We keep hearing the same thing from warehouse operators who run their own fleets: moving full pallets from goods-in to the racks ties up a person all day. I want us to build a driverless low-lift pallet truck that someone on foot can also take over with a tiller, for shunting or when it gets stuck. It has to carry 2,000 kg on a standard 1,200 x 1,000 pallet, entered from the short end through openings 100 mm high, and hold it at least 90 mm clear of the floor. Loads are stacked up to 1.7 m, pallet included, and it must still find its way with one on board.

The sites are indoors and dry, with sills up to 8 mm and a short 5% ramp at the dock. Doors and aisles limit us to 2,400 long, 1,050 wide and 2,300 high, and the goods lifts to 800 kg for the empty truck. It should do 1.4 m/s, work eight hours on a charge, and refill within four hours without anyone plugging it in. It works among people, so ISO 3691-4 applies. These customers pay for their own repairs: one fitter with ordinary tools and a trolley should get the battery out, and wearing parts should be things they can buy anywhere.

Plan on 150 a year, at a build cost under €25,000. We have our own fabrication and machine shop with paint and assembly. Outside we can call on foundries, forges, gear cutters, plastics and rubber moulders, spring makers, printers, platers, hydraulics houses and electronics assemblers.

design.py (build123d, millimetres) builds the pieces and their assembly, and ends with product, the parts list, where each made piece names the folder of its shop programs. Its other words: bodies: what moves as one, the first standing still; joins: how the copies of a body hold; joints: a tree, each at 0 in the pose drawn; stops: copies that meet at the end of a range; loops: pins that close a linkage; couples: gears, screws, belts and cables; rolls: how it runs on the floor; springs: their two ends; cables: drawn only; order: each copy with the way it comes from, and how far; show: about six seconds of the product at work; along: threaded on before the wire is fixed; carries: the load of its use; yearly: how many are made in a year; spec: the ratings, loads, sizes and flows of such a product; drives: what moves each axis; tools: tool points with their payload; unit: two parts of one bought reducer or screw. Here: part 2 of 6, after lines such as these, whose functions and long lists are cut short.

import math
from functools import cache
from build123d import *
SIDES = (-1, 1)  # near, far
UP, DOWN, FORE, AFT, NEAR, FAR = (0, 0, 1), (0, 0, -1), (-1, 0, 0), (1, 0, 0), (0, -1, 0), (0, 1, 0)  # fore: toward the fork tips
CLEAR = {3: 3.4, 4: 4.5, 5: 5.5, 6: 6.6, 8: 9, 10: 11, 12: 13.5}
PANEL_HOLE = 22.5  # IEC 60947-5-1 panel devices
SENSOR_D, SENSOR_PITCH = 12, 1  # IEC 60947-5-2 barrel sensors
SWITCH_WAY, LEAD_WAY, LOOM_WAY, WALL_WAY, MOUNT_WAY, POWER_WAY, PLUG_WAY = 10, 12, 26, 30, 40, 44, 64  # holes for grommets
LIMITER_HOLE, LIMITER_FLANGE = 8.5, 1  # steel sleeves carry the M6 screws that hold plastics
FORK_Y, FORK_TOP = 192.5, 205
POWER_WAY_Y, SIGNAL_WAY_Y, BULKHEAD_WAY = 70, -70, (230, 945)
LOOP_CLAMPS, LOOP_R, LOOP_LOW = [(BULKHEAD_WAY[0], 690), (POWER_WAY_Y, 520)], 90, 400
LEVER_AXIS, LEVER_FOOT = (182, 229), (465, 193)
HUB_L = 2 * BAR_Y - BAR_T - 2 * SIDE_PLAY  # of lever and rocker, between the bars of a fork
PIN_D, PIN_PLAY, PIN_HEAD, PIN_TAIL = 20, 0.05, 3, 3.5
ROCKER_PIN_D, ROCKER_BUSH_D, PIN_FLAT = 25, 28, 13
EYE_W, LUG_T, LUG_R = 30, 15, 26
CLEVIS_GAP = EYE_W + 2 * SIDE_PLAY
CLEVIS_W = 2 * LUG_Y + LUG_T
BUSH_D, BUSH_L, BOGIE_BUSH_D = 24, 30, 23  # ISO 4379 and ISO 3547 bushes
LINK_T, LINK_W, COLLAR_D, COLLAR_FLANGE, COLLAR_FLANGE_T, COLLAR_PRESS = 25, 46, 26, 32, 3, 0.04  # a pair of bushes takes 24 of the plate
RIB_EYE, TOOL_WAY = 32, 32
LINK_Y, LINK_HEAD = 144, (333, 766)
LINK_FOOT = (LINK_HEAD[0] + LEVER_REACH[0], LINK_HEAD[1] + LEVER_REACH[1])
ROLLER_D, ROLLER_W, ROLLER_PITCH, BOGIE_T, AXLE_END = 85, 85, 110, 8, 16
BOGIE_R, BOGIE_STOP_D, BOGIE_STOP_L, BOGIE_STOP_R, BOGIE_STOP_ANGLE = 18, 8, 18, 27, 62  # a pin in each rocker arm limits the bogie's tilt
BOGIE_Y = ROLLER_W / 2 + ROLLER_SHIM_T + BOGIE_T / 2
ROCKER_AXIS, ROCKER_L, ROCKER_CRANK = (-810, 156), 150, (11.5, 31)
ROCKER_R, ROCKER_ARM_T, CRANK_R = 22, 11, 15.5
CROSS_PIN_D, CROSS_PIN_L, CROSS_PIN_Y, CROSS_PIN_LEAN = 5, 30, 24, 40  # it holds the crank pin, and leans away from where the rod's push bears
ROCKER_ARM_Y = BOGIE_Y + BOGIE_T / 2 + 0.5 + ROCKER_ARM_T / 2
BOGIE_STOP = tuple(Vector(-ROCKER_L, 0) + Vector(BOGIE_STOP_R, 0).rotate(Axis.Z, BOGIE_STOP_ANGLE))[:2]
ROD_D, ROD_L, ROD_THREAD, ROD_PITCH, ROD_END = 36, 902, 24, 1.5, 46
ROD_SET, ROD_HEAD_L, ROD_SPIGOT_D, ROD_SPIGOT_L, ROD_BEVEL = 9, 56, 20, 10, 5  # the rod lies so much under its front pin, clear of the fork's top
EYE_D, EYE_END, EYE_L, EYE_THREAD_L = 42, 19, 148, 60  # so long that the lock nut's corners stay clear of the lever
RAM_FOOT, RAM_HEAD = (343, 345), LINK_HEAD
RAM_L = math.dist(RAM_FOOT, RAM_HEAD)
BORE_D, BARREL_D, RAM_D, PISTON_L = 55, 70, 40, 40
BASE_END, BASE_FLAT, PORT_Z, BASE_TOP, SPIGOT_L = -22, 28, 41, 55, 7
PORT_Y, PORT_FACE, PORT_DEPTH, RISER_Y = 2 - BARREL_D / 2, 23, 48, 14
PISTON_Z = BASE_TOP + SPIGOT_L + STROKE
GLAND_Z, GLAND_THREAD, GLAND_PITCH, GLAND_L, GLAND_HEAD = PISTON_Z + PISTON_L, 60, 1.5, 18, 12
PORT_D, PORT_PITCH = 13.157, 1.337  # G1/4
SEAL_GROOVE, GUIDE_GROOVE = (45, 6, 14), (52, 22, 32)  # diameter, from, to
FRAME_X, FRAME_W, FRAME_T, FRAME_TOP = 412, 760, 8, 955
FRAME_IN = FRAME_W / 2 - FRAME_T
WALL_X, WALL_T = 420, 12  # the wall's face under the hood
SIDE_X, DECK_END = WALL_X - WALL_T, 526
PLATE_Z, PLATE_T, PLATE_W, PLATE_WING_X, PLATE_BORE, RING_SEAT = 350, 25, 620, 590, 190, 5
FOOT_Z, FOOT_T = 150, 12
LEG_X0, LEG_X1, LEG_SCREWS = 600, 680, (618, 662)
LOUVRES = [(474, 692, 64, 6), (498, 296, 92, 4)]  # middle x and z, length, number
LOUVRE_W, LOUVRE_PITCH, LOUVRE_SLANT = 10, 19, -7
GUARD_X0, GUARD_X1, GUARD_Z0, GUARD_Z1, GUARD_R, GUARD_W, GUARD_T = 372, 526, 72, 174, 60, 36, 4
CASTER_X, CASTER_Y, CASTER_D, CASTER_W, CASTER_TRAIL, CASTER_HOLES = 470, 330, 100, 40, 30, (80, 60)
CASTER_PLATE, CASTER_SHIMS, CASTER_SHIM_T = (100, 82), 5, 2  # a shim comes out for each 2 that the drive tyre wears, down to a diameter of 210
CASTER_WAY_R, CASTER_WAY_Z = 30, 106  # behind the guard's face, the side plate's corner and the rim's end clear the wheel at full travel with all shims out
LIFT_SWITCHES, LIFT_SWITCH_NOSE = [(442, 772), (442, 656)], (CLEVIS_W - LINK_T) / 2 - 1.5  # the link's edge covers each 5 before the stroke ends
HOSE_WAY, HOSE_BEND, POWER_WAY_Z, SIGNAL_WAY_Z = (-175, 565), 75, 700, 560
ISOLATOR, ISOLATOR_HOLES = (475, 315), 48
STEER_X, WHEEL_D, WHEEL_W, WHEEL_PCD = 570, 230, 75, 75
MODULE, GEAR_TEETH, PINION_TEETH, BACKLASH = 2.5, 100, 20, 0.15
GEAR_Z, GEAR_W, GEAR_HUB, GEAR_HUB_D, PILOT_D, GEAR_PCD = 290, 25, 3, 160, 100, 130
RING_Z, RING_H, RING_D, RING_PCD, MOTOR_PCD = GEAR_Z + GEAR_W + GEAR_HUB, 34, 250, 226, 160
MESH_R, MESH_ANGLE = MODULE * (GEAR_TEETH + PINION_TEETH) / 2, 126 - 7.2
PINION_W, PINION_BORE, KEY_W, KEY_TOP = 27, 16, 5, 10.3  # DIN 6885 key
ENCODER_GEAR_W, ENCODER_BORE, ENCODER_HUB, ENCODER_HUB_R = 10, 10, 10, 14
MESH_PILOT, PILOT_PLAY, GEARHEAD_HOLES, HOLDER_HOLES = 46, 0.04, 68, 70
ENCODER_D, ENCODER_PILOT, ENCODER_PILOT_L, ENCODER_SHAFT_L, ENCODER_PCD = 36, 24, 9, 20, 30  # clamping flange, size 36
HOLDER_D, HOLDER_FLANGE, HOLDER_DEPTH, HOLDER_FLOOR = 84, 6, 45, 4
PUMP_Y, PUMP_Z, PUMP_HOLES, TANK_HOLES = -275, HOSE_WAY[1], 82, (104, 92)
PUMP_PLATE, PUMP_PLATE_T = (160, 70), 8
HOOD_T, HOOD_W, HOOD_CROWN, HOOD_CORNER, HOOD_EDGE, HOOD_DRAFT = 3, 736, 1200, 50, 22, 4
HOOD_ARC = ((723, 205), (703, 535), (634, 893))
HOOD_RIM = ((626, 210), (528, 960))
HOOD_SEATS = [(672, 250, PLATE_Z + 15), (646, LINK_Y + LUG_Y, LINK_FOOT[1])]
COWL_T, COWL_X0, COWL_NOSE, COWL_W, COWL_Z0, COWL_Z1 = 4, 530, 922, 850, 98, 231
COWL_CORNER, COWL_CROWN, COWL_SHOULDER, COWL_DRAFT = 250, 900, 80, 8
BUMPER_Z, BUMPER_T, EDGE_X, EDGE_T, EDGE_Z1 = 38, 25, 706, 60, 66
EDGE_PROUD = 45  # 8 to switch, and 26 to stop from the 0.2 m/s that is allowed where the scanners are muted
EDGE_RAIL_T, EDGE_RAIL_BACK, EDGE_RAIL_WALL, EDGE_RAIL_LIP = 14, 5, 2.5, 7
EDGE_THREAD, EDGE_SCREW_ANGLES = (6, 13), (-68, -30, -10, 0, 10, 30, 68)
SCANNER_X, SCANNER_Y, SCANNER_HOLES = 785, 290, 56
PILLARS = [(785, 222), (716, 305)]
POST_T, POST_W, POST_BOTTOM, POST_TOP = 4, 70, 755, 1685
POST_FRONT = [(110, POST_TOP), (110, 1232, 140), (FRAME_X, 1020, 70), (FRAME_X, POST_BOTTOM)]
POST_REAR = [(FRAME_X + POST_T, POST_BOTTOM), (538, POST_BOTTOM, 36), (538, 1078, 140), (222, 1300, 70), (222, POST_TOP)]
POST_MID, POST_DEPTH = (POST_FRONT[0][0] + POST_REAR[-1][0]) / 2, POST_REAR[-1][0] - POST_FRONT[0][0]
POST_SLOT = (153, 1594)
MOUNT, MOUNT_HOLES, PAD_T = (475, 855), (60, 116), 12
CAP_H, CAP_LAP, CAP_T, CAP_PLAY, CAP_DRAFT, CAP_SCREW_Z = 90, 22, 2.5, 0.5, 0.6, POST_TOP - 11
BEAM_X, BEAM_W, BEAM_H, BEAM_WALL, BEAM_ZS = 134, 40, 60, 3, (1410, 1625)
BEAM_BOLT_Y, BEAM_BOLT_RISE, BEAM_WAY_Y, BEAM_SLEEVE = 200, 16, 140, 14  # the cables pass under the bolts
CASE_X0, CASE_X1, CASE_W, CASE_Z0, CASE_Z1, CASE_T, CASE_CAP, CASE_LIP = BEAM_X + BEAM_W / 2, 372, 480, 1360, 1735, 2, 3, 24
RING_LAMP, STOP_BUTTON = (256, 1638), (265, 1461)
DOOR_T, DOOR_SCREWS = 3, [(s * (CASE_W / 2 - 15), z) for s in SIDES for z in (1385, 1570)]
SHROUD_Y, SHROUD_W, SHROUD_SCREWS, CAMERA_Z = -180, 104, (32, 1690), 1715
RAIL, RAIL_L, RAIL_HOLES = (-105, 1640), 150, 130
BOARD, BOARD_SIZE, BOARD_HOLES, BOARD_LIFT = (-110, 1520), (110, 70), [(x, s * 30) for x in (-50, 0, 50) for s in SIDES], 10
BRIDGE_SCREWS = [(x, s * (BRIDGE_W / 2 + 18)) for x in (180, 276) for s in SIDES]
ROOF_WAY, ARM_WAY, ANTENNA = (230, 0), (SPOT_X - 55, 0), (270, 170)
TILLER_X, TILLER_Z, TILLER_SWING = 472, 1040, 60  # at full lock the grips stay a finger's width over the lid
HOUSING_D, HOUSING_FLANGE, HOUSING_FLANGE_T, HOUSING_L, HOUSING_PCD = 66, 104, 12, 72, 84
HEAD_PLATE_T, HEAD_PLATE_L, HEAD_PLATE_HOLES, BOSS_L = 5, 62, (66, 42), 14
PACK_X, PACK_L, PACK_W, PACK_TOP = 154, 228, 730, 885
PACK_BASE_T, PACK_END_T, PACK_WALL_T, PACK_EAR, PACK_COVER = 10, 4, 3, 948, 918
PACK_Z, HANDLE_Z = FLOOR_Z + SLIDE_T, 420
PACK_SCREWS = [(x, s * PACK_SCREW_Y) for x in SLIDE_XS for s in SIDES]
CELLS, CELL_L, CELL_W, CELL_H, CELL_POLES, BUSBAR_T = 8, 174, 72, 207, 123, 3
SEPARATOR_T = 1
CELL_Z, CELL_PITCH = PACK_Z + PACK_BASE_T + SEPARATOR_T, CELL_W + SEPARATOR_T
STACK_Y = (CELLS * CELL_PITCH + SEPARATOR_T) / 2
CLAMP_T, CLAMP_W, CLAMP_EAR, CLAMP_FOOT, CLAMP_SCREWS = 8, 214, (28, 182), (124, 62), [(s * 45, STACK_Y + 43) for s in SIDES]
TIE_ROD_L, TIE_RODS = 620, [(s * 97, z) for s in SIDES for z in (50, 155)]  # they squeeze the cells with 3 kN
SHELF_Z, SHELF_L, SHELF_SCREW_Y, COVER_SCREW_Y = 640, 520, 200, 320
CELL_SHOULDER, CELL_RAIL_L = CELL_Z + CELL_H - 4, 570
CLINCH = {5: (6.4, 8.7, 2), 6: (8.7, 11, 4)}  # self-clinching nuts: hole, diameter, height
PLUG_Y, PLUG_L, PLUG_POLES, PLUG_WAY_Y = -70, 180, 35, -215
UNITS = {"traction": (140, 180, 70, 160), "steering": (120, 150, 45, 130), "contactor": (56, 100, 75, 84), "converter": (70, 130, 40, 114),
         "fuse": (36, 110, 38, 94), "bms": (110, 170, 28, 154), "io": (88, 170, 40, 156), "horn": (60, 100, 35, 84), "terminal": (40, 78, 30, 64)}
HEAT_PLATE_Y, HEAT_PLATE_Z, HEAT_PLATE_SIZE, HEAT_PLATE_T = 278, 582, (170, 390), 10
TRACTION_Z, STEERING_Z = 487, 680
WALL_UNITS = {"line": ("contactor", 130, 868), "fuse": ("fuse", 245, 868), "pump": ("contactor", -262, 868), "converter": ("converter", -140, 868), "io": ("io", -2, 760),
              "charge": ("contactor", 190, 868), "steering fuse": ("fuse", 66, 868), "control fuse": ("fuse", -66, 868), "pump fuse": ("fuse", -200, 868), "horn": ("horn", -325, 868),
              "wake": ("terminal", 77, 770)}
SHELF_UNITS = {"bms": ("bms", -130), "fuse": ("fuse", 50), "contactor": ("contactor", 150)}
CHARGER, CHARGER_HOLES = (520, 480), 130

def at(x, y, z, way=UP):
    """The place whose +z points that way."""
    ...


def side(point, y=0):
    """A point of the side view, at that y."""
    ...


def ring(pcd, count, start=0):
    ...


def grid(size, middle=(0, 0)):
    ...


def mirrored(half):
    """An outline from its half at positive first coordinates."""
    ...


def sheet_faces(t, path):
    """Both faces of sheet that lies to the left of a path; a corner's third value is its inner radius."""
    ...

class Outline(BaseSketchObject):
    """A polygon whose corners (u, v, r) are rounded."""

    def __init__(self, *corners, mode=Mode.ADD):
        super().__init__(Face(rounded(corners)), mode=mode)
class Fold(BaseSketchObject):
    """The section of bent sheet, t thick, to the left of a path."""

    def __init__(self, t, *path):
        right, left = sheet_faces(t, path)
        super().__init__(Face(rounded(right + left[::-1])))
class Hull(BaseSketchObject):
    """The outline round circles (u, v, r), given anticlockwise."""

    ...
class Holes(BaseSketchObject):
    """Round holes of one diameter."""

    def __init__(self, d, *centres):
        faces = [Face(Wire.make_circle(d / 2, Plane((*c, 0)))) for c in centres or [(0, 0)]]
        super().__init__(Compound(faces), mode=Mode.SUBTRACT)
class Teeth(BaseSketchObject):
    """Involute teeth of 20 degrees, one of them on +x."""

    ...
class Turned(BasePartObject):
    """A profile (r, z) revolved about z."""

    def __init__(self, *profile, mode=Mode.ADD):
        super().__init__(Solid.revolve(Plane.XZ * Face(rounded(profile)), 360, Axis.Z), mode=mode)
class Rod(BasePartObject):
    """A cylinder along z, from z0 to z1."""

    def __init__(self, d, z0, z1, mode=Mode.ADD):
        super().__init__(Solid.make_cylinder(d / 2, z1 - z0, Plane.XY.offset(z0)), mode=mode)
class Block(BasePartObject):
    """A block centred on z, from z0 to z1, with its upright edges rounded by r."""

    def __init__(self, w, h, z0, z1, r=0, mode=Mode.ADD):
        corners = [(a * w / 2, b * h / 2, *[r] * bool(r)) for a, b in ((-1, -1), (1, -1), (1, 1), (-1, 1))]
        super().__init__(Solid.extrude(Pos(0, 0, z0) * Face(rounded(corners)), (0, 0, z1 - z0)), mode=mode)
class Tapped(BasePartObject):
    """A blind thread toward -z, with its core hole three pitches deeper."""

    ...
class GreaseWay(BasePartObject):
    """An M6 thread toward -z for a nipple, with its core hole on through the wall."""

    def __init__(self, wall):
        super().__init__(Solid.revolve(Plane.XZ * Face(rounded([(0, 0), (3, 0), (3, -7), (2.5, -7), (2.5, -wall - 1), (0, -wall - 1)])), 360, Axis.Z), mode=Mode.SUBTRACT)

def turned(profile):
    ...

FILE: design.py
def rod_profile():
    """A spigot and a weld bevel for the head."""
    spigot, r = ROD_SPIGOT_D / 2 - 0.05, ROD_D / 2
    return [(0, 0), (spigot - 1, 0), (spigot, 1), (spigot, ROD_SPIGOT_L), (r - ROD_BEVEL, ROD_SPIGOT_L), (r, ROD_SPIGOT_L + ROD_BEVEL), (r, ROD_L - 1), (r - 1, ROD_L), (0, ROD_L)]


def make_push_rod():
    with BuildPart() as part:
        Turned(*rod_profile())
        with Locations((0, 0, ROD_L)):
            Tapped(ROD_THREAD, ROD_END, ROD_PITCH)
    return part.part


def make_rod_head():
    """The rod's front eye; its neck passes over the rocker pin."""
    taper, low = math.radians(7), ROD_SET + ROD_D / 2
    flank = lambda z: CRANK_R / math.cos(taper) - z * math.tan(taper)
    corner = flank(-CRANK_R)
    with BuildPart() as part:
        with BuildSketch(Plane.XZ):
            Outline((-corner, -CRANK_R, CRANK_R), (corner, -CRANK_R, CRANK_R), (flank(26), 26, 12), (low, 42, 8), (low, ROD_HEAD_L), (-flank(ROD_HEAD_L), ROD_HEAD_L))
            Holes(BUSH_D)
        extrude(amount=EYE_W / 2, both=True)
        with Locations((ROD_SET, 0, ROD_HEAD_L)):
            Turned((0, 0), (ROD_SPIGOT_D / 2, 0), (ROD_SPIGOT_D / 2, -ROD_SPIGOT_L - 1), (0, -ROD_SPIGOT_L - 1 - 0.3 * ROD_SPIGOT_D), mode=Mode.SUBTRACT)
    return part.part


def eye_profile():
    """An eye bolt; its thread runs out in the shank, without a relief."""
    r, t = EYE_D / 2, ROD_THREAD / 2
    return [(0, -EYE_END), (r - 4, -EYE_END), (r, 4 - EYE_END), (r, EYE_END - 4), (t, EYE_END + 12), (t, EYE_L - 1.2), (t - 1.2, EYE_L), (0, EYE_L)]


def make_rod_eye():
    with BuildPart() as part:
        Turned(*eye_profile())
        with Locations(*[(0, s * (EYE_W + EYE_D) / 2, 0) for s in SIDES]):
            Block(2 * EYE_D, EYE_D, -EYE_END, EYE_L, mode=Mode.SUBTRACT)
        with Locations(at(0, 0, 0, FAR)):
            Rod(BUSH_D, -EYE_D, EYE_D, mode=Mode.SUBTRACT)
    return part.part


@cache
def rocker_casting():
    """Two arms, a bridge, and the hubs with the rod's clevis between them."""
    bridge, gap = -44, EYE_W / 2 + 0.5
    with BuildPart() as part:
        for s in SIDES:
            with BuildSketch(Plane.XZ.offset(s * ROCKER_ARM_Y)):
                Hull((0, 0, ROCKER_R), (bridge, 3, ROCKER_R + 3), (-ROCKER_L, 0, BOGIE_R))
                Hull((-ROCKER_L, 0, BOGIE_R), (30 - ROCKER_L, 0, 12), (*BOGIE_STOP, 9))
            extrude(amount=ROCKER_ARM_T / 2, both=True)
        with BuildSketch(Plane.XZ):
            Outline((bridge, -ROCKER_R, 6), (ROCKER_R, -ROCKER_R, ROCKER_R), (ROCKER_R, ROCKER_R, ROCKER_R), (bridge, ROCKER_R, 6))
        extrude(amount=ROCKER_ARM_Y, both=True)
        with Locations(at(0, 0, 0, FAR)):
            Rod(2 * ROCKER_R, -HUB_L / 2, HUB_L / 2)
        with BuildSketch(Plane.XZ):
            Hull((0, 0, ROCKER_R - 1), (*ROCKER_CRANK, CRANK_R), (-26, 3, 12))
        extrude(amount=CLEVIS_W / 2, both=True)
        with Locations((21, 0, 0)):
            Block(80, 2 * gap, -30, 60, 4, mode=Mode.SUBTRACT)
    return part.part


CRANK = Pos(*side(ROCKER_CRANK)) * Rot(0, -CROSS_PIN_LEAN, 0)
CROSS_PIN = CRANK * Pos(0, CROSS_PIN_Y, 0)


def make_rocker():
    with BuildPart() as part:
        add(rocker_casting())
        with BuildSketch(Plane.XZ):
            Circle(ROCKER_BUSH_D / 2)
            with Locations(ROCKER_CRANK, (-ROCKER_L, 0)):
                Circle(PIN_D / 2)
            with Locations(BOGIE_STOP):
                Circle(BOGIE_STOP_D / 2)
        extrude(amount=HUB_L, both=True, mode=Mode.SUBTRACT)
        with Locations(CROSS_PIN):
            Rod(CROSS_PIN_D, -CROSS_PIN_L, CROSS_PIN_L, mode=Mode.SUBTRACT)
    return part.part


def make_bogie_plate():
    with BuildPart() as part:
        with BuildSketch(Plane.XZ):
            SlotCenterToCenter(ROLLER_PITCH, 2 * BOGIE_R)
            Holes(BOGIE_BUSH_D)
            Holes(AXLE_END, *[(s * ROLLER_PITCH / 2, 0) for s in SIDES])
        extrude(amount=BOGIE_T / 2, both=True)
    return part.part


def axle_profile():
    """Seats for two 6204 bearings, and spigots that are pressed into the bogie plates."""
    shoulder, seat, end, spigot = ROLLER_W / 2 - 14, BOGIE_Y - BOGIE_T / 2, BOGIE_Y + BOGIE_T / 2 - 0.5, AXLE_END / 2 + 0.02
    half = [(0, end), (spigot - 0.5, end), (spigot, end - 0.5), (spigot, seat), (9.5, seat), (10.005, seat - 0.5), (10.005, shoulder), (12.5, shoulder)]
    return half + [(a, -z) for a, z in reversed(half)]


def make_roller_axle():
    return turned(axle_profile())


# ---------------------------------------------------------------- lift cylinder

def base_profile():
    r, spigot, top = BARREL_D / 2, BORE_D / 2 - 0.05, BASE_TOP + SPIGOT_L
    return [(0, BASE_END), (r - 8, BASE_END), (r, BASE_END + 8), (r, BASE_TOP - 2), (r - 2, BASE_TOP), (spigot, BASE_TOP), (spigot, top - 2.5), (spigot - 1, top - 1.5),
            (8, top - 1.5), (8, top), (0, top)]  # the piston lands on the boss, so that the oil gets under it


def make_cylinder_base():
    with BuildPart() as part:
        Turned(*base_profile())
        with Locations(*[(0, s * (EYE_W + BARREL_D) / 2, 0) for s in SIDES]):
            Block(2 * BARREL_D, BARREL_D, BASE_END, BASE_FLAT, mode=Mode.SUBTRACT)
        with Locations(at(0, 0, 0, FAR)):
            Rod(BUSH_D, -BARREL_D, BARREL_D, mode=Mode.SUBTRACT)
        with Locations(at(0, PORT_Y, PORT_Z, NEAR)):  # ISO 1179-1 port with its spot face
            Rod(PORT_FACE, 0, 5, mode=Mode.SUBTRACT)
            Tapped(PORT_D, 14, PORT_PITCH)
            Turned((0, 0), (3, 0), (3, -PORT_DEPTH), (0, -PORT_DEPTH - 1.8), mode=Mode.SUBTRACT)
        with Locations((0, RISER_Y)):
            Turned((0, PISTON_Z), (2.5, PISTON_Z), (2.5, PORT_Z), (0, PORT_Z - 1.5), mode=Mode.SUBTRACT)
    return part.part


def barrel_profile():
    r, bore, thread, top = BARREL_D / 2, BORE_D / 2, GLAND_THREAD / 2, GLAND_Z + GLAND_L
    return [(bore + 0.5, BASE_TOP), (r - 2, BASE_TOP), (r, BASE_TOP + 2), (r, top - 0.5), (r - 0.5, top), (thread, top), (thread, GLAND_Z - 1), (thread - 0.8, GLAND_Z - 1),
            (thread - 0.8, GLAND_Z - 5), (bore, GLAND_Z - 9), (bore, BASE_TOP + 0.5)]


def make_cylinder_barrel():
    return turned(barrel_profile())


def ram_profile():
    piston, r, end = BORE_D / 2 - 0.1, RAM_D / 2 - 0.025, round(RAM_L) + 20
    grooves = [c for d, a, b in (SEAL_GROOVE, GUIDE_GROOVE) for c in ((piston, PISTON_Z + a), (d / 2, PISTON_Z + a), (d / 2, PISTON_Z + b), (piston, PISTON_Z + b))]
    return [(0, PISTON_Z), (piston - 1, PISTON_Z), (piston, PISTON_Z + 1), *grooves, (piston, GLAND_Z - 1), (piston - 1, GLAND_Z), (r - 0.4, GLAND_Z), (r - 0.4, GLAND_Z + 2),
            (r, GLAND_Z + 2), (r, end - 3), (r - 2, end), (0, end)]


def make_ram():
    with BuildPart() as part:
        Turned(*ram_profile())
        with Locations(*[(0, s * (EYE_W + RAM_D) / 2, 0) for s in SIDES]):
            Block(2 * RAM_D, RAM_D, round(RAM_L) - BASE_FLAT, RAM_L + 30, mode=Mode.SUBTRACT)
        with Locations(at(0, 0, RAM_L, FAR)):
            Rod(BUSH_D, -RAM_D, RAM_D, mode=Mode.SUBTRACT)
    return part.part


def gland_profile():
    t, r, bore, top = GLAND_THREAD / 2, BARREL_D / 2, RAM_D / 2, GLAND_L + GLAND_HEAD
    return [(bore + 0.5, 0), (t - 1.2, 0), (t, 1.2), (t, GLAND_L - 3), (t - 1.2, GLAND_L - 3), (t - 1.2, GLAND_L), (r, GLAND_L), (r, top - 1), (r - 1, top),
            (bore + 4, top), (bore + 4, top - 6), (bore, top - 6), (bore, 0.5)]


def make_gland():
    with BuildPart() as part:
        Turned(*gland_profile())
        with Locations(*[(x, y, GLAND_L + GLAND_HEAD) for x, y in ring(59, 2)]):  # for a pin spanner
            Turned((0, 0), (2.5, 0), (2.5, -6), (0, -7.5), mode=Mode.SUBTRACT)
        with Locations((0, 26, 0)):  # vent of the rod side
            Rod(2.5, 0, GLAND_L + GLAND_HEAD, mode=Mode.SUBTRACT)
    return part.part


# ---------------------------------------------------------------- battery

PACK_IN = PACK_L / 2 - PACK_WALL_T
PACK_END_Y = PACK_W / 2 - PACK_END_T
DRAIN_D, DRAINS = 12, [(s * (PACK_IN - 16), s * (PACK_END_Y - 40)) for s in SIDES]
PACK_COVER_SCREW_Z, SHELF_SCREW_Z, CELL_RAIL_SCREW_Z = PACK_TOP - 12, SHELF_Z - 17, CELL_SHOULDER - 5


def unit_screws(kind, middle=(0, 0)):
    return [(middle[0], middle[1] + s * UNITS[kind][3] / 2) for s in SIDES]


SHELF_HOLES = [(x, y) for kind, middle in SHELF_UNITS.values() for y, x in unit_screws(kind, (middle, 0))]
PLUG_HOLES = [(s * PLUG_POLES / 2, PLUG_Y) for s in SIDES]


def make_pack_base():
    with BuildPart() as part:
        with BuildSketch():
            Rectangle(2 * PACK_IN, 2 * PACK_END_Y)
            Holes(8, *[(x - PACK_X, y) for x, y in PACK_SCREWS], *[(x, s * y) for x, y in CLAMP_SCREWS for s in SIDES])
            Holes(DRAIN_D, *DRAINS)
        extrude(amount=PACK_BASE_T)
    return part.part


def make_pack_wall():
    with BuildPart() as part:
        with BuildSketch(Plane.YZ):
            Outline(*mirrored([(PACK_END_Y, PACK_Z), (PACK_END_Y, PACK_COVER - 4)]))
            Holes(CLINCH[5][0], *[(s * COVER_SCREW_Y, PACK_COVER_SCREW_Z) for s in SIDES])
            Holes(CLEAR[5], *[(s * SHELF_SCREW_Y, z) for s in SIDES for z in (SHELF_SCREW_Z, CELL_RAIL_SCREW_Z)])
        extrude(amount=PACK_WALL_T / 2, both=True)
    return part.part


def make_pack_end():
    with BuildPart() as part:
        with BuildSketch(Plane.XZ):
            Outline(*mirrored([(PACK_L / 2, PACK_Z), (PACK_L / 2, PACK_TOP), (98, PACK_TOP + 14, 10), (98, PACK_EAR, 16)]))
            with Locations((0, PACK_TOP + 26)):
                RectangleRounded(138, 50, 12, mode=Mode.SUBTRACT)
        extrude(amount=PACK_END_T / 2, both=True)
    return part.part


def make_pack_cover():
    """Its end flanges close the lifting slots from inside."""
    t, x, y = 2, PACK_L / 2 + 2, PACK_END_Y - 0.5
    with BuildPart() as part:
        with BuildSketch(Plane.XZ):
            Fold(t, (x, PACK_TOP - 24), (x, PACK_COVER, t), (-x, PACK_COVER, t), (-x, PACK_TOP - 24))
        extrude(amount=y - 7, both=True)
        with BuildSketch(Plane.YZ):
            Fold(t, (y, PACK_TOP - 10), (y, PACK_COVER, t), (-y, PACK_COVER, t), (-y, PACK_TOP - 10))
        extrude(amount=x - 7, both=True)
        with BuildSketch(Plane.YZ):
            with Locations(*[(s * COVER_SCREW_Y, PACK_COVER_SCREW_Z) for s in SIDES]):
                Circle(CLEAR[5] / 2)
        extrude(amount=x, both=True, mode=Mode.SUBTRACT)
        with BuildSketch(Plane.XY.offset(PACK_COVER)):
            with Locations(*PLUG_HOLES):
                Circle(CLEAR[6] / 2)
            with Locations((0, PLUG_WAY_Y)):
                Circle(PLUG_WAY / 2)
        extrude(amount=-t, mode=Mode.SUBTRACT)
    return part.part


def make_pack_shelf():
    t = PACK_WALL_T
    with BuildPart() as part:
        with BuildSketch(Plane.XZ):
            Fold(t, (PACK_IN, SHELF_Z - 28), (PACK_IN, SHELF_Z, t), (-PACK_IN, SHELF_Z, t), (-PACK_IN, SHELF_Z - 28))
        extrude(amount=SHELF_L / 2, both=True)
        with BuildSketch(Plane.YZ):
            with Locations(*[(s * SHELF_SCREW_Y, SHELF_SCREW_Z) for s in SIDES]):
                Circle(CLINCH[5][0] / 2)
        extrude(amount=PACK_IN, both=True, mode=Mode.SUBTRACT)
        with Locations(*SHELF_HOLES):
            Rod(CLINCH[5][0], SHELF_Z - t, SHELF_Z, mode=Mode.SUBTRACT)
    return part.part


def make_cell_clamp():
    """A pressure plate on four tie rods; the slots in its foot take up the stack's tolerance."""
    (foot_w, foot_l), (low, top) = CLAMP_FOOT, CLAMP_EAR
    with BuildPart() as part:
        with BuildSketch(Plane.YZ):
            Fold(CLAMP_T, (STACK_Y, top), (STACK_Y, 0, 10), (STACK_Y + foot_l, 0))
        extrude(amount=foot_w / 2, both=True)
        with BuildSketch(Plane.XZ.offset(-STACK_Y)):
            Outline(*mirrored([(CLAMP_W / 2, low, 8), (CLAMP_W / 2, top, 8)]))
            Holes(CLEAR[8], *TIE_RODS)
        extrude(amount=-CLAMP_T)
        with BuildSketch():
            with Locations(*CLAMP_SCREWS):
                SlotCenterToCenter(8, CLEAR[8], rotation=90)
        extrude(amount=CLAMP_T, mode=Mode.SUBTRACT)
    return part.part


def make_cell_separator():
    """Sheet between the cells; its ears hang on the tie rods."""
    top = CELL_SHOULDER - CLAMP_Z
    with BuildPart() as part:
        with BuildSketch(Plane.XZ):
            Outline(*mirrored([(CELL_L / 2, SEPARATOR_T), (CELL_L / 2, CLAMP_EAR[0], 3), (CLAMP_W / 2, CLAMP_EAR[0], 8), (CLAMP_W / 2, CLAMP_EAR[1], 8), (CELL_L / 2, CLAMP_EAR[1]), (CELL_L / 2, top)]))
            Holes(8.4, *TIE_RODS)
        extrude(amount=SEPARATOR_T / 2, both=True)
    return part.part


def make_cell_liner():
    """Sheet under the cells; it fills the box, and is notched for the clamps' feet."""
    with BuildPart() as part:
        with BuildSketch():
            RectangleRounded(2 * PACK_IN - 0.6, 2 * PACK_END_Y - 0.6, 6)
            with Locations(*[(0, s * PACK_END_Y) for s in SIDES]):
                RectangleRounded(CLAMP_FOOT[0] + 2, 2 * (PACK_END_Y - STACK_Y), 3, mode=Mode.SUBTRACT)
            with Locations(*grid((2 * PACK_IN, 2 * COVER_SCREW_Y))):  # it passes the cover's nuts
                RectangleRounded(8, 14, 3, mode=Mode.SUBTRACT)
            Holes(DRAIN_D, *DRAINS, *[(x - PACK_X, y) for x, y in PACK_SCREWS])
        extrude(amount=SEPARATOR_T)
    return part.part


CELL_RAIL = [(PACK_IN, -20), (PACK_IN, 10), (CELL_L / 2 - 7, 10), (CELL_L / 2 - 7, 0), (CELL_L / 2 + 1, 0), (CELL_L / 2 + 1, -20)]


def make_cell_rail():
    """It holds the cells down by their shoulders."""
    with BuildPart() as part:
        with BuildSketch(Plane.XZ):
            Outline(*CELL_RAIL)
        extrude(amount=CELL_RAIL_L / 2, both=True)
        with Locations(*[at(PACK_IN, s * SHELF_SCREW_Y, CELL_RAIL_SCREW_Z - CELL_SHOULDER, AFT) for s in SIDES]):
            Tapped(5, 16)
    return part.part


def make_busbar():
    with BuildPart() as part:
        with BuildSketch():
            SlotCenterToCenter(CELL_PITCH, 28, rotation=90)
            with Locations(*[(0, s * CELL_PITCH / 2) for s in SIDES]):
                SlotCenterToCenter(2, CLEAR[6], rotation=90, mode=Mode.SUBTRACT)
        extrude(amount=BUSBAR_T)
    return part.part


# ---------------------------------------------------------------- drive frame

MESHES = [(STEER_X + MESH_R * math.cos(math.radians(MESH_ANGLE)), s * MESH_R * math.sin(math.radians(MESH_ANGLE))) for s in SIDES]  # encoder, motor
RING_SCREWS = [(STEER_X + x, y) for x, y in ring(RING_PCD, 6, 30)]
GEARHEAD_PLACE = Pos(*MESHES[1], PLATE_Z + PLATE_T) * Rot(0, 0, MESH_ANGLE)
ENCODER_PLACE = Pos(*MESHES[0], PLATE_Z + PLATE_T) * Rot(0, 0, -MESH_ANGLE)
GEARHEAD_SCREWS = [tuple((GEARHEAD_PLACE * Pos(*p)).position)[:2] for p in grid((GEARHEAD_HOLES, GEARHEAD_HOLES))]
HOLDER_SCREWS = [tuple((ENCODER_PLACE * Pos(*p)).position)[:2] for p in ring(HOLDER_HOLES, 2, 90)]
HEAT_PLATE_SCREWS = grid((HEAT_PLATE_SIZE[0] - 20, HEAT_PLATE_SIZE[1] - 20), (HEAT_PLATE_Y, HEAT_PLATE_Z))
CONTROLLER_SCREWS = unit_screws("traction", (HEAT_PLATE_Y, TRACTION_Z)) + unit_screws("steering", (HEAT_PLATE_Y, STEERING_Z))
WALL_UNIT_SCREWS = [p for kind, *middle in WALL_UNITS.values() for p in unit_screws(kind, middle)]
PUMP_SCREWS = [(PUMP_Y + s * PUMP_HOLES / 2, PUMP_Z) for s in SIDES]
PUMP_PLATE_SCREWS = grid((PUMP_PLATE[0] - 24, PUMP_PLATE[1] - 30), (PUMP_Y, PUMP_Z))
CHARGER_SCREWS = [(CHARGER[0], CHARGER[1] + s * CHARGER_HOLES / 2) for s in SIDES]
ISOLATOR_SCREWS = [(ISOLATOR[0], ISOLATOR[1] + s * ISOLATOR_HOLES / 2) for s in SIDES]
RIB_NIPPLE = at(LEVER_FOOT[0], 0, LEVER_FOOT[1] - RIB_EYE, DOWN)
HOUSING_SCREWS = ring(HOUSING_PCD, 4, 45)
SCANNER_SCREWS = grid((SCANNER_HOLES, SCANNER_HOLES), (SCANNER_X, SCANNER_Y))[1:3]
SCANNER_WAY = (600, 300)
PLATE_WAYS = [(SCANNER_WAY[0], s * (SCANNER_WAY[1] - 30)) for s in SIDES]
PLATE_CLAMPS = grid((190, 460), (545, 0))  # they hold the drive plate on the mill


def make_frame_wall():
    notch = FORK_Y + CLEVIS_W / 2 + 9
    with BuildPart() as part:
        with BuildSketch(Plane.YZ):
            Outline(*mirrored([(notch, 262, 15), (notch, FOOT_Z), (FRAME_IN, FOOT_Z), (FRAME_IN, FRAME_TOP - FRAME_T)]))
            with Locations(*[(s * LINK_Y, 712) for s in SIDES]):
                RectangleRounded(CLEVIS_GAP, 150, 6, mode=Mode.SUBTRACT)
            Holes(POWER_WAY, (POWER_WAY_Y, POWER_WAY_Z))
            Holes(WALL_WAY, HOSE_WAY, (SIGNAL_WAY_Y, SIGNAL_WAY_Z))
            Holes(20, *PUMP_SCREWS)  # room for their heads
            Holes(8, *PUMP_PLATE_SCREWS, LOOP_CLAMPS[1])
            Holes(6, *HEAT_PLATE_SCREWS)
            Holes(5, *WALL_UNIT_SCREWS)
        extrude(amount=WALL_T)
    return part.part


def make_frame_side(far=False):
    step, end = GUARD_X1 - 8, 655
    with BuildPart() as part:
        with BuildSketch(Plane.XZ):
            Outline((SIDE_X, FOOT_Z), (step, FOOT_Z, 20), (step, COWL_Z0 + 2, CASTER_WAY_R), (end, COWL_Z0 + 2, 8), (end, COWL_Z1 - 5, 4), (718, COWL_Z1 - 5), (718, COWL_Z1 + 3),
                    (640, 298, 30), (636, 600, 1400), (538, 895, 120), (DECK_END + 4, FRAME_TOP), (SIDE_X, FRAME_TOP))
            for x, z, length, count in LOUVRES:
                with Locations((x, z)), GridLocations(0, LOUVRE_PITCH, 1, count):
                    SlotOverall(length, LOUVRE_W, rotation=LOUVRE_SLANT, mode=Mode.SUBTRACT)
            Holes(TOOL_WAY, LEVER_FOOT)  # the lever's pin goes in here
            Holes(CLEAR[12], *grid(MOUNT_HOLES, MOUNT))
            Holes(MOUNT_WAY, MOUNT)
            if far:  # charging contacts
                Holes(6, *CHARGER_SCREWS)
                Holes(32, CHARGER)
        extrude(amount=FRAME_T / 2, both=True)
    return part.part


def make_drive_plate():
    x, y, z = HOOD_SEATS[0]
    half = [(WALL_X, PLATE_W / 2), (PLATE_WING_X + 15, PLATE_W / 2, 15), (x, y + 25, 8), (x, y - 25), (STEER_X + 134, 60, 200)]
    with BuildPart() as part:
        with BuildSketch():
            Outline(*half, *[(c[0], -c[1], *c[2:]) for c in reversed(half)])
            Holes(PLATE_BORE, (STEER_X, 0))
            Holes(MESH_PILOT, *MESHES)
            Holes(CLEAR[10], *RING_SCREWS)
            Holes(6, *GEARHEAD_SCREWS)
            Holes(5, *HOLDER_SCREWS)
            Holes(LOOM_WAY, *PLATE_WAYS)
            Holes(CLEAR[6], *PLATE_CLAMPS)
        extrude(amount=PLATE_T)
        with Locations((STEER_X, 0)):  # it centres the slewing ring, and is bored on the welded frame, in one set-up with both pilots
            Rod(RING_D, 0, RING_SEAT, mode=Mode.SUBTRACT)
        with Locations(*[at(x, s * y, z - PLATE_Z, AFT) for s in SIDES]):
            Tapped(6, 14)
    return part.part


def make_plate_wing():
    """It ties the drive plate to a side plate."""
    with BuildPart() as part:
        with BuildSketch():
            with Locations(((WALL_X + PLATE_WING_X) / 2, 0)):
                Rectangle(PLATE_WING_X - WALL_X, FRAME_IN - PLATE_W / 2)
        extrude(amount=FRAME_T)
    return part.part


def make_deck():
    with BuildPart() as part:
        with BuildSketch():
            Outline((WALL_X - WALL_T, -FRAME_IN), (DECK_END, -FRAME_IN), (DECK_END, FRAME_IN), (WALL_X - WALL_T, FRAME_IN))
            with Locations((TILLER_X, 0)):
                Holes(HOUSING_D + 0.4)
                Holes(8, *HOUSING_SCREWS)
            Holes(PANEL_HOLE, ISOLATOR)
            Holes(CLEAR[5], *ISOLATOR_SCREWS)
        extrude(amount=-FRAME_T)
    return part.part


def make_frame_rib():
    """It carries the lever's foot, and its leg the bumper."""
    x, z = LEVER_FOOT
    foot = BUMPER_Z + BUMPER_T
    with BuildPart() as part:
        with BuildSketch(Plane.XZ):
            Outline((WALL_X, PLATE_Z), (WALL_X, 266), (x - RIB_EYE, 245, 20), (x - RIB_EYE, z - RIB_EYE, 26), (LEG_X0 - 25, z - RIB_EYE, 25), (LEG_X0, foot), (LEG_X1, foot),
                    (LEG_X1, 200, 60), (LEG_X1 - 30, PLATE_Z))
            Holes(COLLAR_D, LEVER_FOOT)
            with Locations((570, 262)):
                RectangleRounded(110, 100, 30, mode=Mode.SUBTRACT)
        extrude(amount=LINK_T / 2, both=True)
        with Locations(*[at(x, 0, foot, DOWN) for x in LEG_SCREWS]):
            Tapped(10, 20)
        with Locations(RIB_NIPPLE):
            GreaseWay(RIB_EYE - COLLAR_D / 2)
    return part.part


def make_foot_plate():
    """It ties wall, side and rib together, and carries a caster and a scanner. Drawn for the far side; the near one is turned over."""
    rib, clear = FORK_Y + LINK_T / 2, FORK_Y + CLEVIS_W / 2 + 9
    with BuildPart() as part:
        with BuildSketch():
            Outline((WALL_X, clear), (520, clear, 10), (LEG_X0 - 25, rib), (815, rib, 15), (838, 300, 30), (775, 362, 40), (655, FRAME_IN), (WALL_X, FRAME_IN))
            Holes(CLEAR[8], *grid(CASTER_HOLES, (CASTER_X, CASTER_Y)))
            Holes(CLEAR[5], *SCANNER_SCREWS)
            Holes(6, *PILLARS)
            Holes(LOOM_WAY, SCANNER_WAY)
        extrude(amount=FOOT_T / 2, both=True)
    return part.part


def make_caster_shim():
    with BuildPart() as part:
        with BuildSketch():
            RectangleRounded(*CASTER_PLATE, 8)
            Holes(CLEAR[10], *grid(CASTER_HOLES))
        extrude(amount=CASTER_SHIM_T)
    return part.part


def make_link_bracket():
    x, z = LINK_FOOT
    nose = HOOD_SEATS[1][0]
    with BuildPart() as part:
        with BuildSketch(Plane.XZ):
            Outline((WALL_X, 640), (454, 640, 10), (470, 660, 20), (nose, z - 22, 10), (nose, z + 24, 10), (470, 788, 30), (WALL_X, 788))
            Holes(PIN_D, LINK_FOOT)
            Holes(SENSOR_D, *LIFT_SWITCHES)
        extrude(amount=LUG_T / 2, both=True)
        with Locations(at(nose, 0, z, AFT)):
            Tapped(6, 12)
    return part.part


def make_cylinder_lug():
    root = WALL_X - WALL_T - RAM_FOOT[0]
    with BuildPart() as part:
        with BuildSketch(Plane.XZ):
            Outline((root, 130), (root - 12, 130), (root - 28, LUG_R), (-LUG_R, LUG_R, LUG_R), (-LUG_R, -20, 20), (root - 10, -80), (root, -80))
            Holes(PIN_D)
        extrude(amount=LUG_T / 2, both=True)
    return part.part


GUARD_PATH = [(GUARD_X1, CASTER_WAY_Z), (GUARD_X1, GUARD_Z1, GUARD_R), (GUARD_X0, GUARD_Z1, 32), (GUARD_X0, GUARD_Z0)]


def make_guard_rim():
    with BuildPart() as part:
        with BuildSketch(Plane.XZ):
            Fold(GUARD_T, *GUARD_PATH)
        extrude(amount=GUARD_W / 2, both=True)
    return part.part


def make_guard_face():
    with BuildPart() as part:
        with BuildSketch(Plane.XZ):
            Outline((GUARD_X1, GUARD_Z0, 20), *sheet_faces(GUARD_T, GUARD_PATH)[0][1:])
        extrude(amount=GUARD_T / 2, both=True)
    return part.part


def make_pump_plate():
    """The power unit comes out on it, toward the hood."""
    with BuildPart() as part:
        with BuildSketch(Plane.YZ):
            with Locations((PUMP_Y, PUMP_Z)):
                RectangleRounded(*PUMP_PLATE, 8)
            Holes(CLEAR[10], *PUMP_SCREWS)
            Holes(CLEAR[8], *PUMP_PLATE_SCREWS)
        extrude(amount=PUMP_PLATE_T)
    return part.part


def make_heat_plate():
    with BuildPart() as part:
        with BuildSketch(Plane.YZ):
            with Locations((HEAT_PLATE_Y, HEAT_PLATE_Z)):
                RectangleRounded(*HEAT_PLATE_SIZE, 8)
            Holes(CLEAR[6], *HEAT_PLATE_SCREWS)
            Holes(6, *CONTROLLER_SCREWS)
        extrude(amount=HEAT_PLATE_T)
    return part.part


# ---------------------------------------------------------------- steering gears

def gear_profile():
    r, bore, hub, top = MODULE * (GEAR_TEETH + 2) / 2, PILOT_D / 2, GEAR_HUB_D / 2, GEAR_W + GEAR_HUB
    return [(bore + 1, 0), (r, 0), (r, GEAR_W), (hub, GEAR_W), (hub, top), (bore + 1, top), (bore, top - 1), (bore, 1)]

def make_steering_gear():
    with BuildPart() as part:
        with BuildSketch():
            Teeth(GEAR_TEETH)
        extrude(amount=GEAR_W + GEAR_HUB)
        Turned(*[(r + (r > GEAR_HUB_D / 2), z) for r, z in gear_profile()], mode=Mode.INTERSECT)
        with Locations(*ring(GEAR_PCD, 6)):
            Rod(CLEAR[10], 0, GEAR_W + GEAR_HUB, mode=Mode.SUBTRACT)
    return part.part


PINION_R = MODULE * (PINION_TEETH + 2) / 2


def pinion_profile(bore=PINION_BORE, width=PINION_W, hub=0):
    a, top = bore / 2, width + hub
    return [(a + 0.5, 0), (PINION_R, 0), (PINION_R, width), *[(ENCODER_HUB_R, width), (ENCODER_HUB_R, top)] * bool(hub), (a + 0.5, top), (a, top - 0.5), (a, 0.5)]


def make_steering_pinion():
    with BuildPart() as part:
        with BuildSketch():
            Teeth(PINION_TEETH)
            Rectangle(KEY_TOP, KEY_W, align=(Align.MIN, Align.CENTER), mode=Mode.SUBTRACT)
        extrude(amount=PINION_W)
        Turned(*[(r + (r == PINION_R), z) for r, z in pinion_profile()], mode=Mode.INTERSECT)
    return part.part


def make_encoder_gear():
    with BuildPart() as part:
        with BuildSketch():
            Teeth(PINION_TEETH)
        extrude(amount=ENCODER_GEAR_W + ENCODER_HUB)
        Turned(*[(r + (r == PINION_R), z) for r, z in pinion_profile(ENCODER_BORE, ENCODER_GEAR_W, ENCODER_HUB)], mode=Mode.INTERSECT)
        with Locations(at(0, 0, ENCODER_GEAR_W + ENCODER_HUB / 2, AFT)):
            Rod(4, 0, ENCODER_HUB_R + 1, mode=Mode.SUBTRACT)
    return part.part


def holder_profile():
    r, rim, bore, pilot, low = (MESH_PILOT - PILOT_PLAY) / 2, HOLDER_D / 2, ENCODER_D / 2 + 1, ENCODER_PILOT / 2, -HOLDER_DEPTH - HOLDER_FLOOR
    return [(pilot, low), (r - 1, low), (r, low + 1), (r, 0), (rim, 0), (rim, HOLDER_FLANGE - 0.5), (rim - 0.5, HOLDER_FLANGE), (bore, HOLDER_FLANGE), (bore, -HOLDER_DEPTH), (pilot, -HOLDER_DEPTH)]


def make_encoder_holder():
    """A cup that takes the encoder down through the drive plate to its gear."""
    with BuildPart() as part:
        Turned(*holder_profile())
        with Locations(*ring(HOLDER_HOLES, 2, 90)):
            Rod(CLEAR[5], 0, HOLDER_FLANGE, mode=Mode.SUBTRACT)
        with Locations(*ring(ENCODER_PCD, 3)):
            Rod(CLEAR[3], -HOLDER_DEPTH - HOLDER_FLOOR, -HOLDER_DEPTH, mode=Mode.SUBTRACT)
    return part.part


# ---------------------------------------------------------------- hood and bumper

_rim = Vector(side(HOOD_RIM[1])) - Vector(side(HOOD_RIM[0]))
HOOD_PLANE = Plane(side(HOOD_RIM[0]), x_dir=_rim, z_dir=Vector(FAR).cross(_rim))  # the rim lies in it, and the tool draws along its z


@cache
def hood_body(inset):
    """The solid under the hood's skin, or under its inside; it runs on past the rim and the lower edge."""
    arc = Edge.make_three_point_arc(*map(side, HOOD_ARC))
    centre, radius, depth, draft = arc.arc_center, arc.radius, 170, math.radians(HOOD_DRAFT)
    corner = HOOD_CROWN - HOOD_CORNER
    angle = math.asin((HOOD_W / 2 - HOOD_CORNER - 2) / corner)
    hub = Vector(radius - HOOD_CROWN + corner * math.cos(angle), corner * math.sin(angle))
    spot = lambda a: hub + Vector(math.cos(a), math.sin(a)) * (HOOD_CORNER - inset)
    start, middle, end = spot(angle), spot(math.pi / 4), spot(math.pi / 2 - draft)
    foot = Vector(radius - depth, end.Y + (end.X - radius + depth) * math.tan(draft))
    flip = lambda p: (p.X, -p.Y)
    knee, top = Vector(side(HOOD_ARC[2])), Vector(side(HOOD_RIM[1]))
    slope = Vector(FAR).cross(top - knee).normalized()
    with BuildPart() as part:
        with BuildSketch(Plane(centre).rotated((0, 1.5, 0))):
            with BuildLine():
                Spline(flip(start), (radius - inset, 0), start, tangents=[(s * math.sin(angle), math.cos(angle)) for s in (1, -1)])
                ThreePointArc(start, middle, end)
                Polyline(end, foot, flip(foot), flip(end))
                ThreePointArc(flip(end), flip(middle), flip(start))
            make_face()
        revolve(axis=Axis(centre, NEAR), revolution_arc=25)
        split(bisect_by=(roof := Plane(knee - slope * inset, z_dir=slope)), keep=Keep.BOTTOM)
        brow = part.faces().filter_by(GeomType.PLANE).sort_by(Axis(knee, slope))[-1].edges()
        fillet(brow - [min(brow, key=lambda e: e.center().X)], HOOD_EDGE - inset)
        with Locations(*[at(x + HOOD_T - inset, s * y, z, AFT) for x, y, z in HOOD_SEATS for s in SIDES]):  # pockets for the screws
            Turned((0, 0), (11 + 0.6 * inset, 0, 4 + inset), (41 + 0.6 * inset, 56), (0, 56), mode=Mode.SUBTRACT)
        crown = max(part.faces(), key=lambda f: len(f.inner_wires()))
        fillet([edge for mouth in crown.inner_wires() for edge in mouth.edges()], 9 - inset)
    return HOOD_PLANE.to_local_coords(part.part)


def make_hood():
    with BuildPart() as part:
        add(hood_body(0))
        add(hood_body(HOOD_T), mode=Mode.SUBTRACT)
        Box(1000, 1000, 300, align=(Align.MIN, Align.CENTER, Align.MIN), mode=Mode.INTERSECT)
        with Locations(*[HOOD_PLANE.location.inverse() * at(x, s * y, z, AFT) for x, y, z in HOOD_SEATS for s in SIDES]):
            Rod(LIMITER_HOLE, -1, HOOD_T + 1, mode=Mode.SUBTRACT)
    return part.part


_reach = COWL_CROWN - COWL_CORNER
COWL_HUB = Vector(COWL_NOSE - COWL_CROWN + math.sqrt(_reach ** 2 - (COWL_W / 2 - COWL_CORNER) ** 2), COWL_W / 2 - COWL_CORNER)


def nose_plan(inset, x0):
    """The bumper's outline in plan, from x0 on: straight sides, round corners and a crowned nose."""
    angle, r = math.asin(COWL_HUB.Y / _reach), COWL_CORNER - inset
    a, b, c = (COWL_HUB + Vector(math.cos(t), math.sin(t)) * r for t in (angle, math.pi / 4, math.pi / 2))
    flip = lambda p: (p.X, -p.Y)
    with BuildSketch() as plan:
        with BuildLine():
            ThreePointArc(flip(a), (COWL_NOSE - inset, 0), a)
            ThreePointArc(a, b, c)
            Polyline(c, (x0, c.Y), (x0, -c.Y), flip(c))
            ThreePointArc(flip(c), flip(b), flip(a))
        make_face()
    return plan.sketch


@cache
def cowl_body(inset):
    """The solid under the cowl's skin, or under its inside; it runs on past the rim and the open end."""
    under, draft = 20, math.radians(COWL_DRAFT)
    with BuildPart() as part:
        base = nose_plan(inset / math.cos(draft) - under * math.tan(draft), COWL_X0 - 80)
        extrude(Plane.XY.offset(COWL_Z0 - under) * base, amount=COWL_Z1 - inset - COWL_Z0 + under, taper=COWL_DRAFT)
        fillet(part.edges().group_by(Axis.Z)[-1].sort_by(Axis.X)[1:], COWL_SHOULDER - inset)
    return part.part


COWL_OPENING = [(COWL_X0 - 20, FRAME_W / 2 + 2), (662, FRAME_W / 2 + 2, 12), (686, 325, 40), (750, 0, 1000), (686, -325, 40), (662, -FRAME_W / 2 - 2, 12), (COWL_X0 - 20, -FRAME_W / 2 - 2)]


def make_cowl():
    with BuildPart() as part:
        add(cowl_body(0))
        add(cowl_body(COWL_T), mode=Mode.SUBTRACT)
        with Locations((COWL_X0, 0, COWL_Z0)):
            Box(1000, 1000, 300, align=(Align.MIN, Align.CENTER, Align.MIN), mode=Mode.INTERSECT)
        with BuildSketch(Plane.XY.offset(COWL_Z1)):
            Outline(*COWL_OPENING)
            with Locations(*[(x, s * y) for x, y in PILLARS for s in SIDES]):
                Circle(LIMITER_HOLE / 2)
        extrude(amount=COWL_Z0 - COWL_Z1, mode=Mode.SUBTRACT)
    return part.part


EDGE_SEAT = EDGE_T - EDGE_PROUD  # insets from the bumper's outline: the rubber's back, and the rail's
RAIL_SEAT = EDGE_SEAT + EDGE_RAIL_T


def edge_band(outer, inner):
    """The strip round the nose between two insets."""
    with BuildSketch() as band:
        add(nose_plan(outer, COWL_X0))
        add(nose_plan(inner, COWL_X0), mode=Mode.SUBTRACT)
        with Locations((EDGE_X, 0)):
            Rectangle(500, 1000, align=(Align.MIN, Align.CENTER), mode=Mode.INTERSECT)
    return band.sketch


def on_the_bar(angle):
    """The place on the bumper bar's edge that looks outward at that angle from +x."""
    way = Vector(1, 0).rotate(Axis.Z, angle)
    centre, r = (Vector(COWL_NOSE - COWL_CROWN, 0), COWL_CROWN) if abs(way.Y) < COWL_HUB.Y / _reach else (Vector(COWL_HUB.X, math.copysign(COWL_HUB.Y, angle)), COWL_CORNER)
    return Plane(centre + way * (r - RAIL_SEAT) + Vector(0, 0, BUMPER_T / 2), x_dir=UP, z_dir=way).location


EDGE_SEATS = [on_the_bar(angle) for angle in EDGE_SCREW_ANGLES]


def make_bumper_bar():
    with BuildPart() as part:
        with BuildSketch():
            add(nose_plan(4, COWL_X0 + 6))
            add(edge_band(-EDGE_PROUD, RAIL_SEAT), mode=Mode.SUBTRACT)
            half = [(COWL_X0, 430), (568, 335, 40), (568, 165), (STEER_X + 165, 165, 160)]  # clear of the casters and the gearbox
            Outline(*half, *[(c[0], -c[1], *c[2:]) for c in reversed(half)], (COWL_X0 - 10, -430), (COWL_X0 - 10, 430), mode=Mode.SUBTRACT)
            for s in SIDES:
                Outline((610, s * 235, 15), (820, s * 235, 15), (722, s * 350, 60), (610, s * 372, 15), mode=Mode.SUBTRACT)
            Outline((728, -195, 15), (833, -195, 15), (858, 0, 300), (833, 195, 15), (728, 195, 15), (790, 0, 200), mode=Mode.SUBTRACT)
            Holes(CLEAR[10], *[(x, s * FORK_Y) for x in LEG_SCREWS for s in SIDES])
        extrude(amount=BUMPER_T)
        with Locations(*EDGE_SEATS):
            Tapped(*EDGE_THREAD)
    return part.part


# ---------------------------------------------------------------- mast

BEAM_BOLTS = [(s * BEAM_BOLT_Y, z + BEAM_BOLT_RISE) for z in BEAM_ZS for s in SIDES]
BEAM_WAYS = [(s * BEAM_WAY_Y, BEAM_ZS[0]) for s in SIDES]
RAIL_SCREWS = [(RAIL[0] + s * RAIL_HOLES / 2, RAIL[1]) for s in SIDES]
BOARD_PILLARS = [(BOARD[0] + y, BOARD[1] + z) for y, z in BOARD_HOLES]
SHROUD_HOLES = [(SHROUD_Y + s * SHROUD_SCREWS[0], SHROUD_SCREWS[1]) for s in SIDES]


def make_post_plate(inner):
    with BuildPart() as part:
        with BuildSketch(Plane.XZ):
            Outline(*sheet_faces(POST_T, POST_FRONT)[0], *sheet_faces(POST_T, POST_REAR)[0][1:])
            if inner:
                Holes(CLEAR[12], *grid(MOUNT_HOLES, MOUNT))
                Holes(MOUNT_WAY, MOUNT)
                with Locations((BEAM_X + 1, BEAM_ZS[0])):
                    SlotOverall(46, 28, rotation=90, mode=Mode.SUBTRACT)
            else:
                with Locations(POST_SLOT):
                    SlotOverall(76, 18, rotation=90, mode=Mode.SUBTRACT)
        extrude(amount=POST_T / 2, both=True)
    return part.part


def make_post_strip(path):
    with BuildPart() as part:
        with BuildSketch(Plane.XZ):
            Fold(POST_T, *path)
        extrude(amount=POST_W / 2 - POST_T, both=True)
        with Locations(at(POST_MID, 0, CAP_SCREW_Z, AFT)):
            Rod(4, -POST_DEPTH, POST_DEPTH, mode=Mode.SUBTRACT)
    return part.part


def make_post_pad():
    with BuildPart() as part:
        with BuildSketch(Plane.XZ):
            RectangleRounded(100, 156, 18)
            Holes(12, *grid(MOUNT_HOLES))
            Holes(MOUNT_WAY)
        extrude(amount=PAD_T / 2, both=True)
    return part.part


def make_beam():
    with BuildPart() as part:
        with BuildSketch(Plane.XZ):
            RectangleRounded(BEAM_W, BEAM_H, 2 * BEAM_WALL)
            RectangleRounded(BEAM_W - 2 * BEAM_WALL, BEAM_H - 2 * BEAM_WALL, BEAM_WALL, mode=Mode.SUBTRACT)
        extrude(amount=FRAME_W / 2, both=True)
        with Locations(*[at(0, s * BEAM_BOLT_Y, BEAM_BOLT_RISE, AFT) for s in SIDES]):
            Rod(CLEAR[8], 0, BEAM_W, mode=Mode.SUBTRACT)
            Rod(BEAM_SLEEVE + 0.5, -BEAM_W, 0, mode=Mode.SUBTRACT)
        with Locations(*[at(0, s * BEAM_WAY_Y, 0, AFT) for s in SIDES]):
            Rod(WALL_WAY, 0, BEAM_W, mode=Mode.SUBTRACT)
    return part.part


def cap_size(z, inset=0):
    """Length and width of the lamp cap at that height over the post."""
    grown = 2 * (CAP_PLAY + CAP_T - inset - (z + CAP_LAP) * math.tan(math.radians(CAP_DRAFT)))
    return POST_DEPTH + grown, POST_W + grown


@cache
def cap_body(inset):
    with BuildPart() as part:
        for z in (-CAP_LAP, CAP_H - inset):
            with BuildSketch(Plane.XY.offset(z)):
                RectangleRounded(*cap_size(z, inset), CAP_T + 0.6 - inset)
        loft()
        fillet(part.edges().group_by(Axis.Z)[-1], CAP_T + 0.5 - inset)
    return part.part


@cache
def cap_moulding():
    boss = CAP_H - CAP_T - BOSS_L
    with BuildPart() as part:
        add(cap_body(0))
        add(cap_body(CAP_T), mode=Mode.SUBTRACT)
        Turned((1.8, boss), (3.6, boss), (3.8, CAP_H - CAP_T), (1.65, CAP_H - CAP_T))
    return part.part


def make_lamp_cap():
    with BuildPart() as part:
        add(cap_moulding())
        with Locations(at(0, 0, CAP_SCREW_Z - POST_TOP, AFT)):
            Rod(CLEAR[4], -POST_DEPTH, POST_DEPTH, mode=Mode.SUBTRACT)
    return part.part


def make_case_shell():
    y, t = CASE_W / 2, CASE_T
    with BuildPart() as part:
        with BuildSketch(Plane.XY.offset(CASE_Z0 + CASE_CAP)):
            Fold(t, (CASE_X1, y - CASE_LIP), (CASE_X1, y, t), (CASE_X0, y, t), (CASE_X0, -y, t), (CASE_X1, -y, t), (CASE_X1, CASE_LIP - y))
        extrude(amount=CASE_Z1 - CASE_Z0 - 2 * CASE_CAP)
        with Locations(*[at(*side(p), FAR) for p in (RING_LAMP, STOP_BUTTON)]):
            Rod(PANEL_HOLE, -y, y, mode=Mode.SUBTRACT)
        for d, x, holes in ((CLEAR[8], CASE_X0, BEAM_BOLTS), (WALL_WAY, CASE_X0, BEAM_WAYS), (CLINCH[5][0], CASE_X1 - t, DOOR_SCREWS)):
            with Locations(*[at(x, *p, AFT) for p in holes]):
                Rod(d, 0, t, mode=Mode.SUBTRACT)
    return part.part


def make_case_cap(roof):
    with BuildPart() as part:
        with BuildSketch():
            with Locations(((CASE_X0 + CASE_X1) / 2, 0)):
                RectangleRounded(CASE_X1 - CASE_X0, CASE_W, 2 * CASE_T)
            if roof:
                Holes(CLINCH[6][0], *BRIDGE_SCREWS)
                Holes(LOOM_WAY, ROOF_WAY)
                Holes(PANEL_HOLE, ANTENNA)
            else:  # vents
                with Locations((270, 0)), GridLocations(0, 14, 1, 12):
                    SlotOverall(70, 5, mode=Mode.SUBTRACT)
        extrude(amount=CASE_CAP)
    return part.part
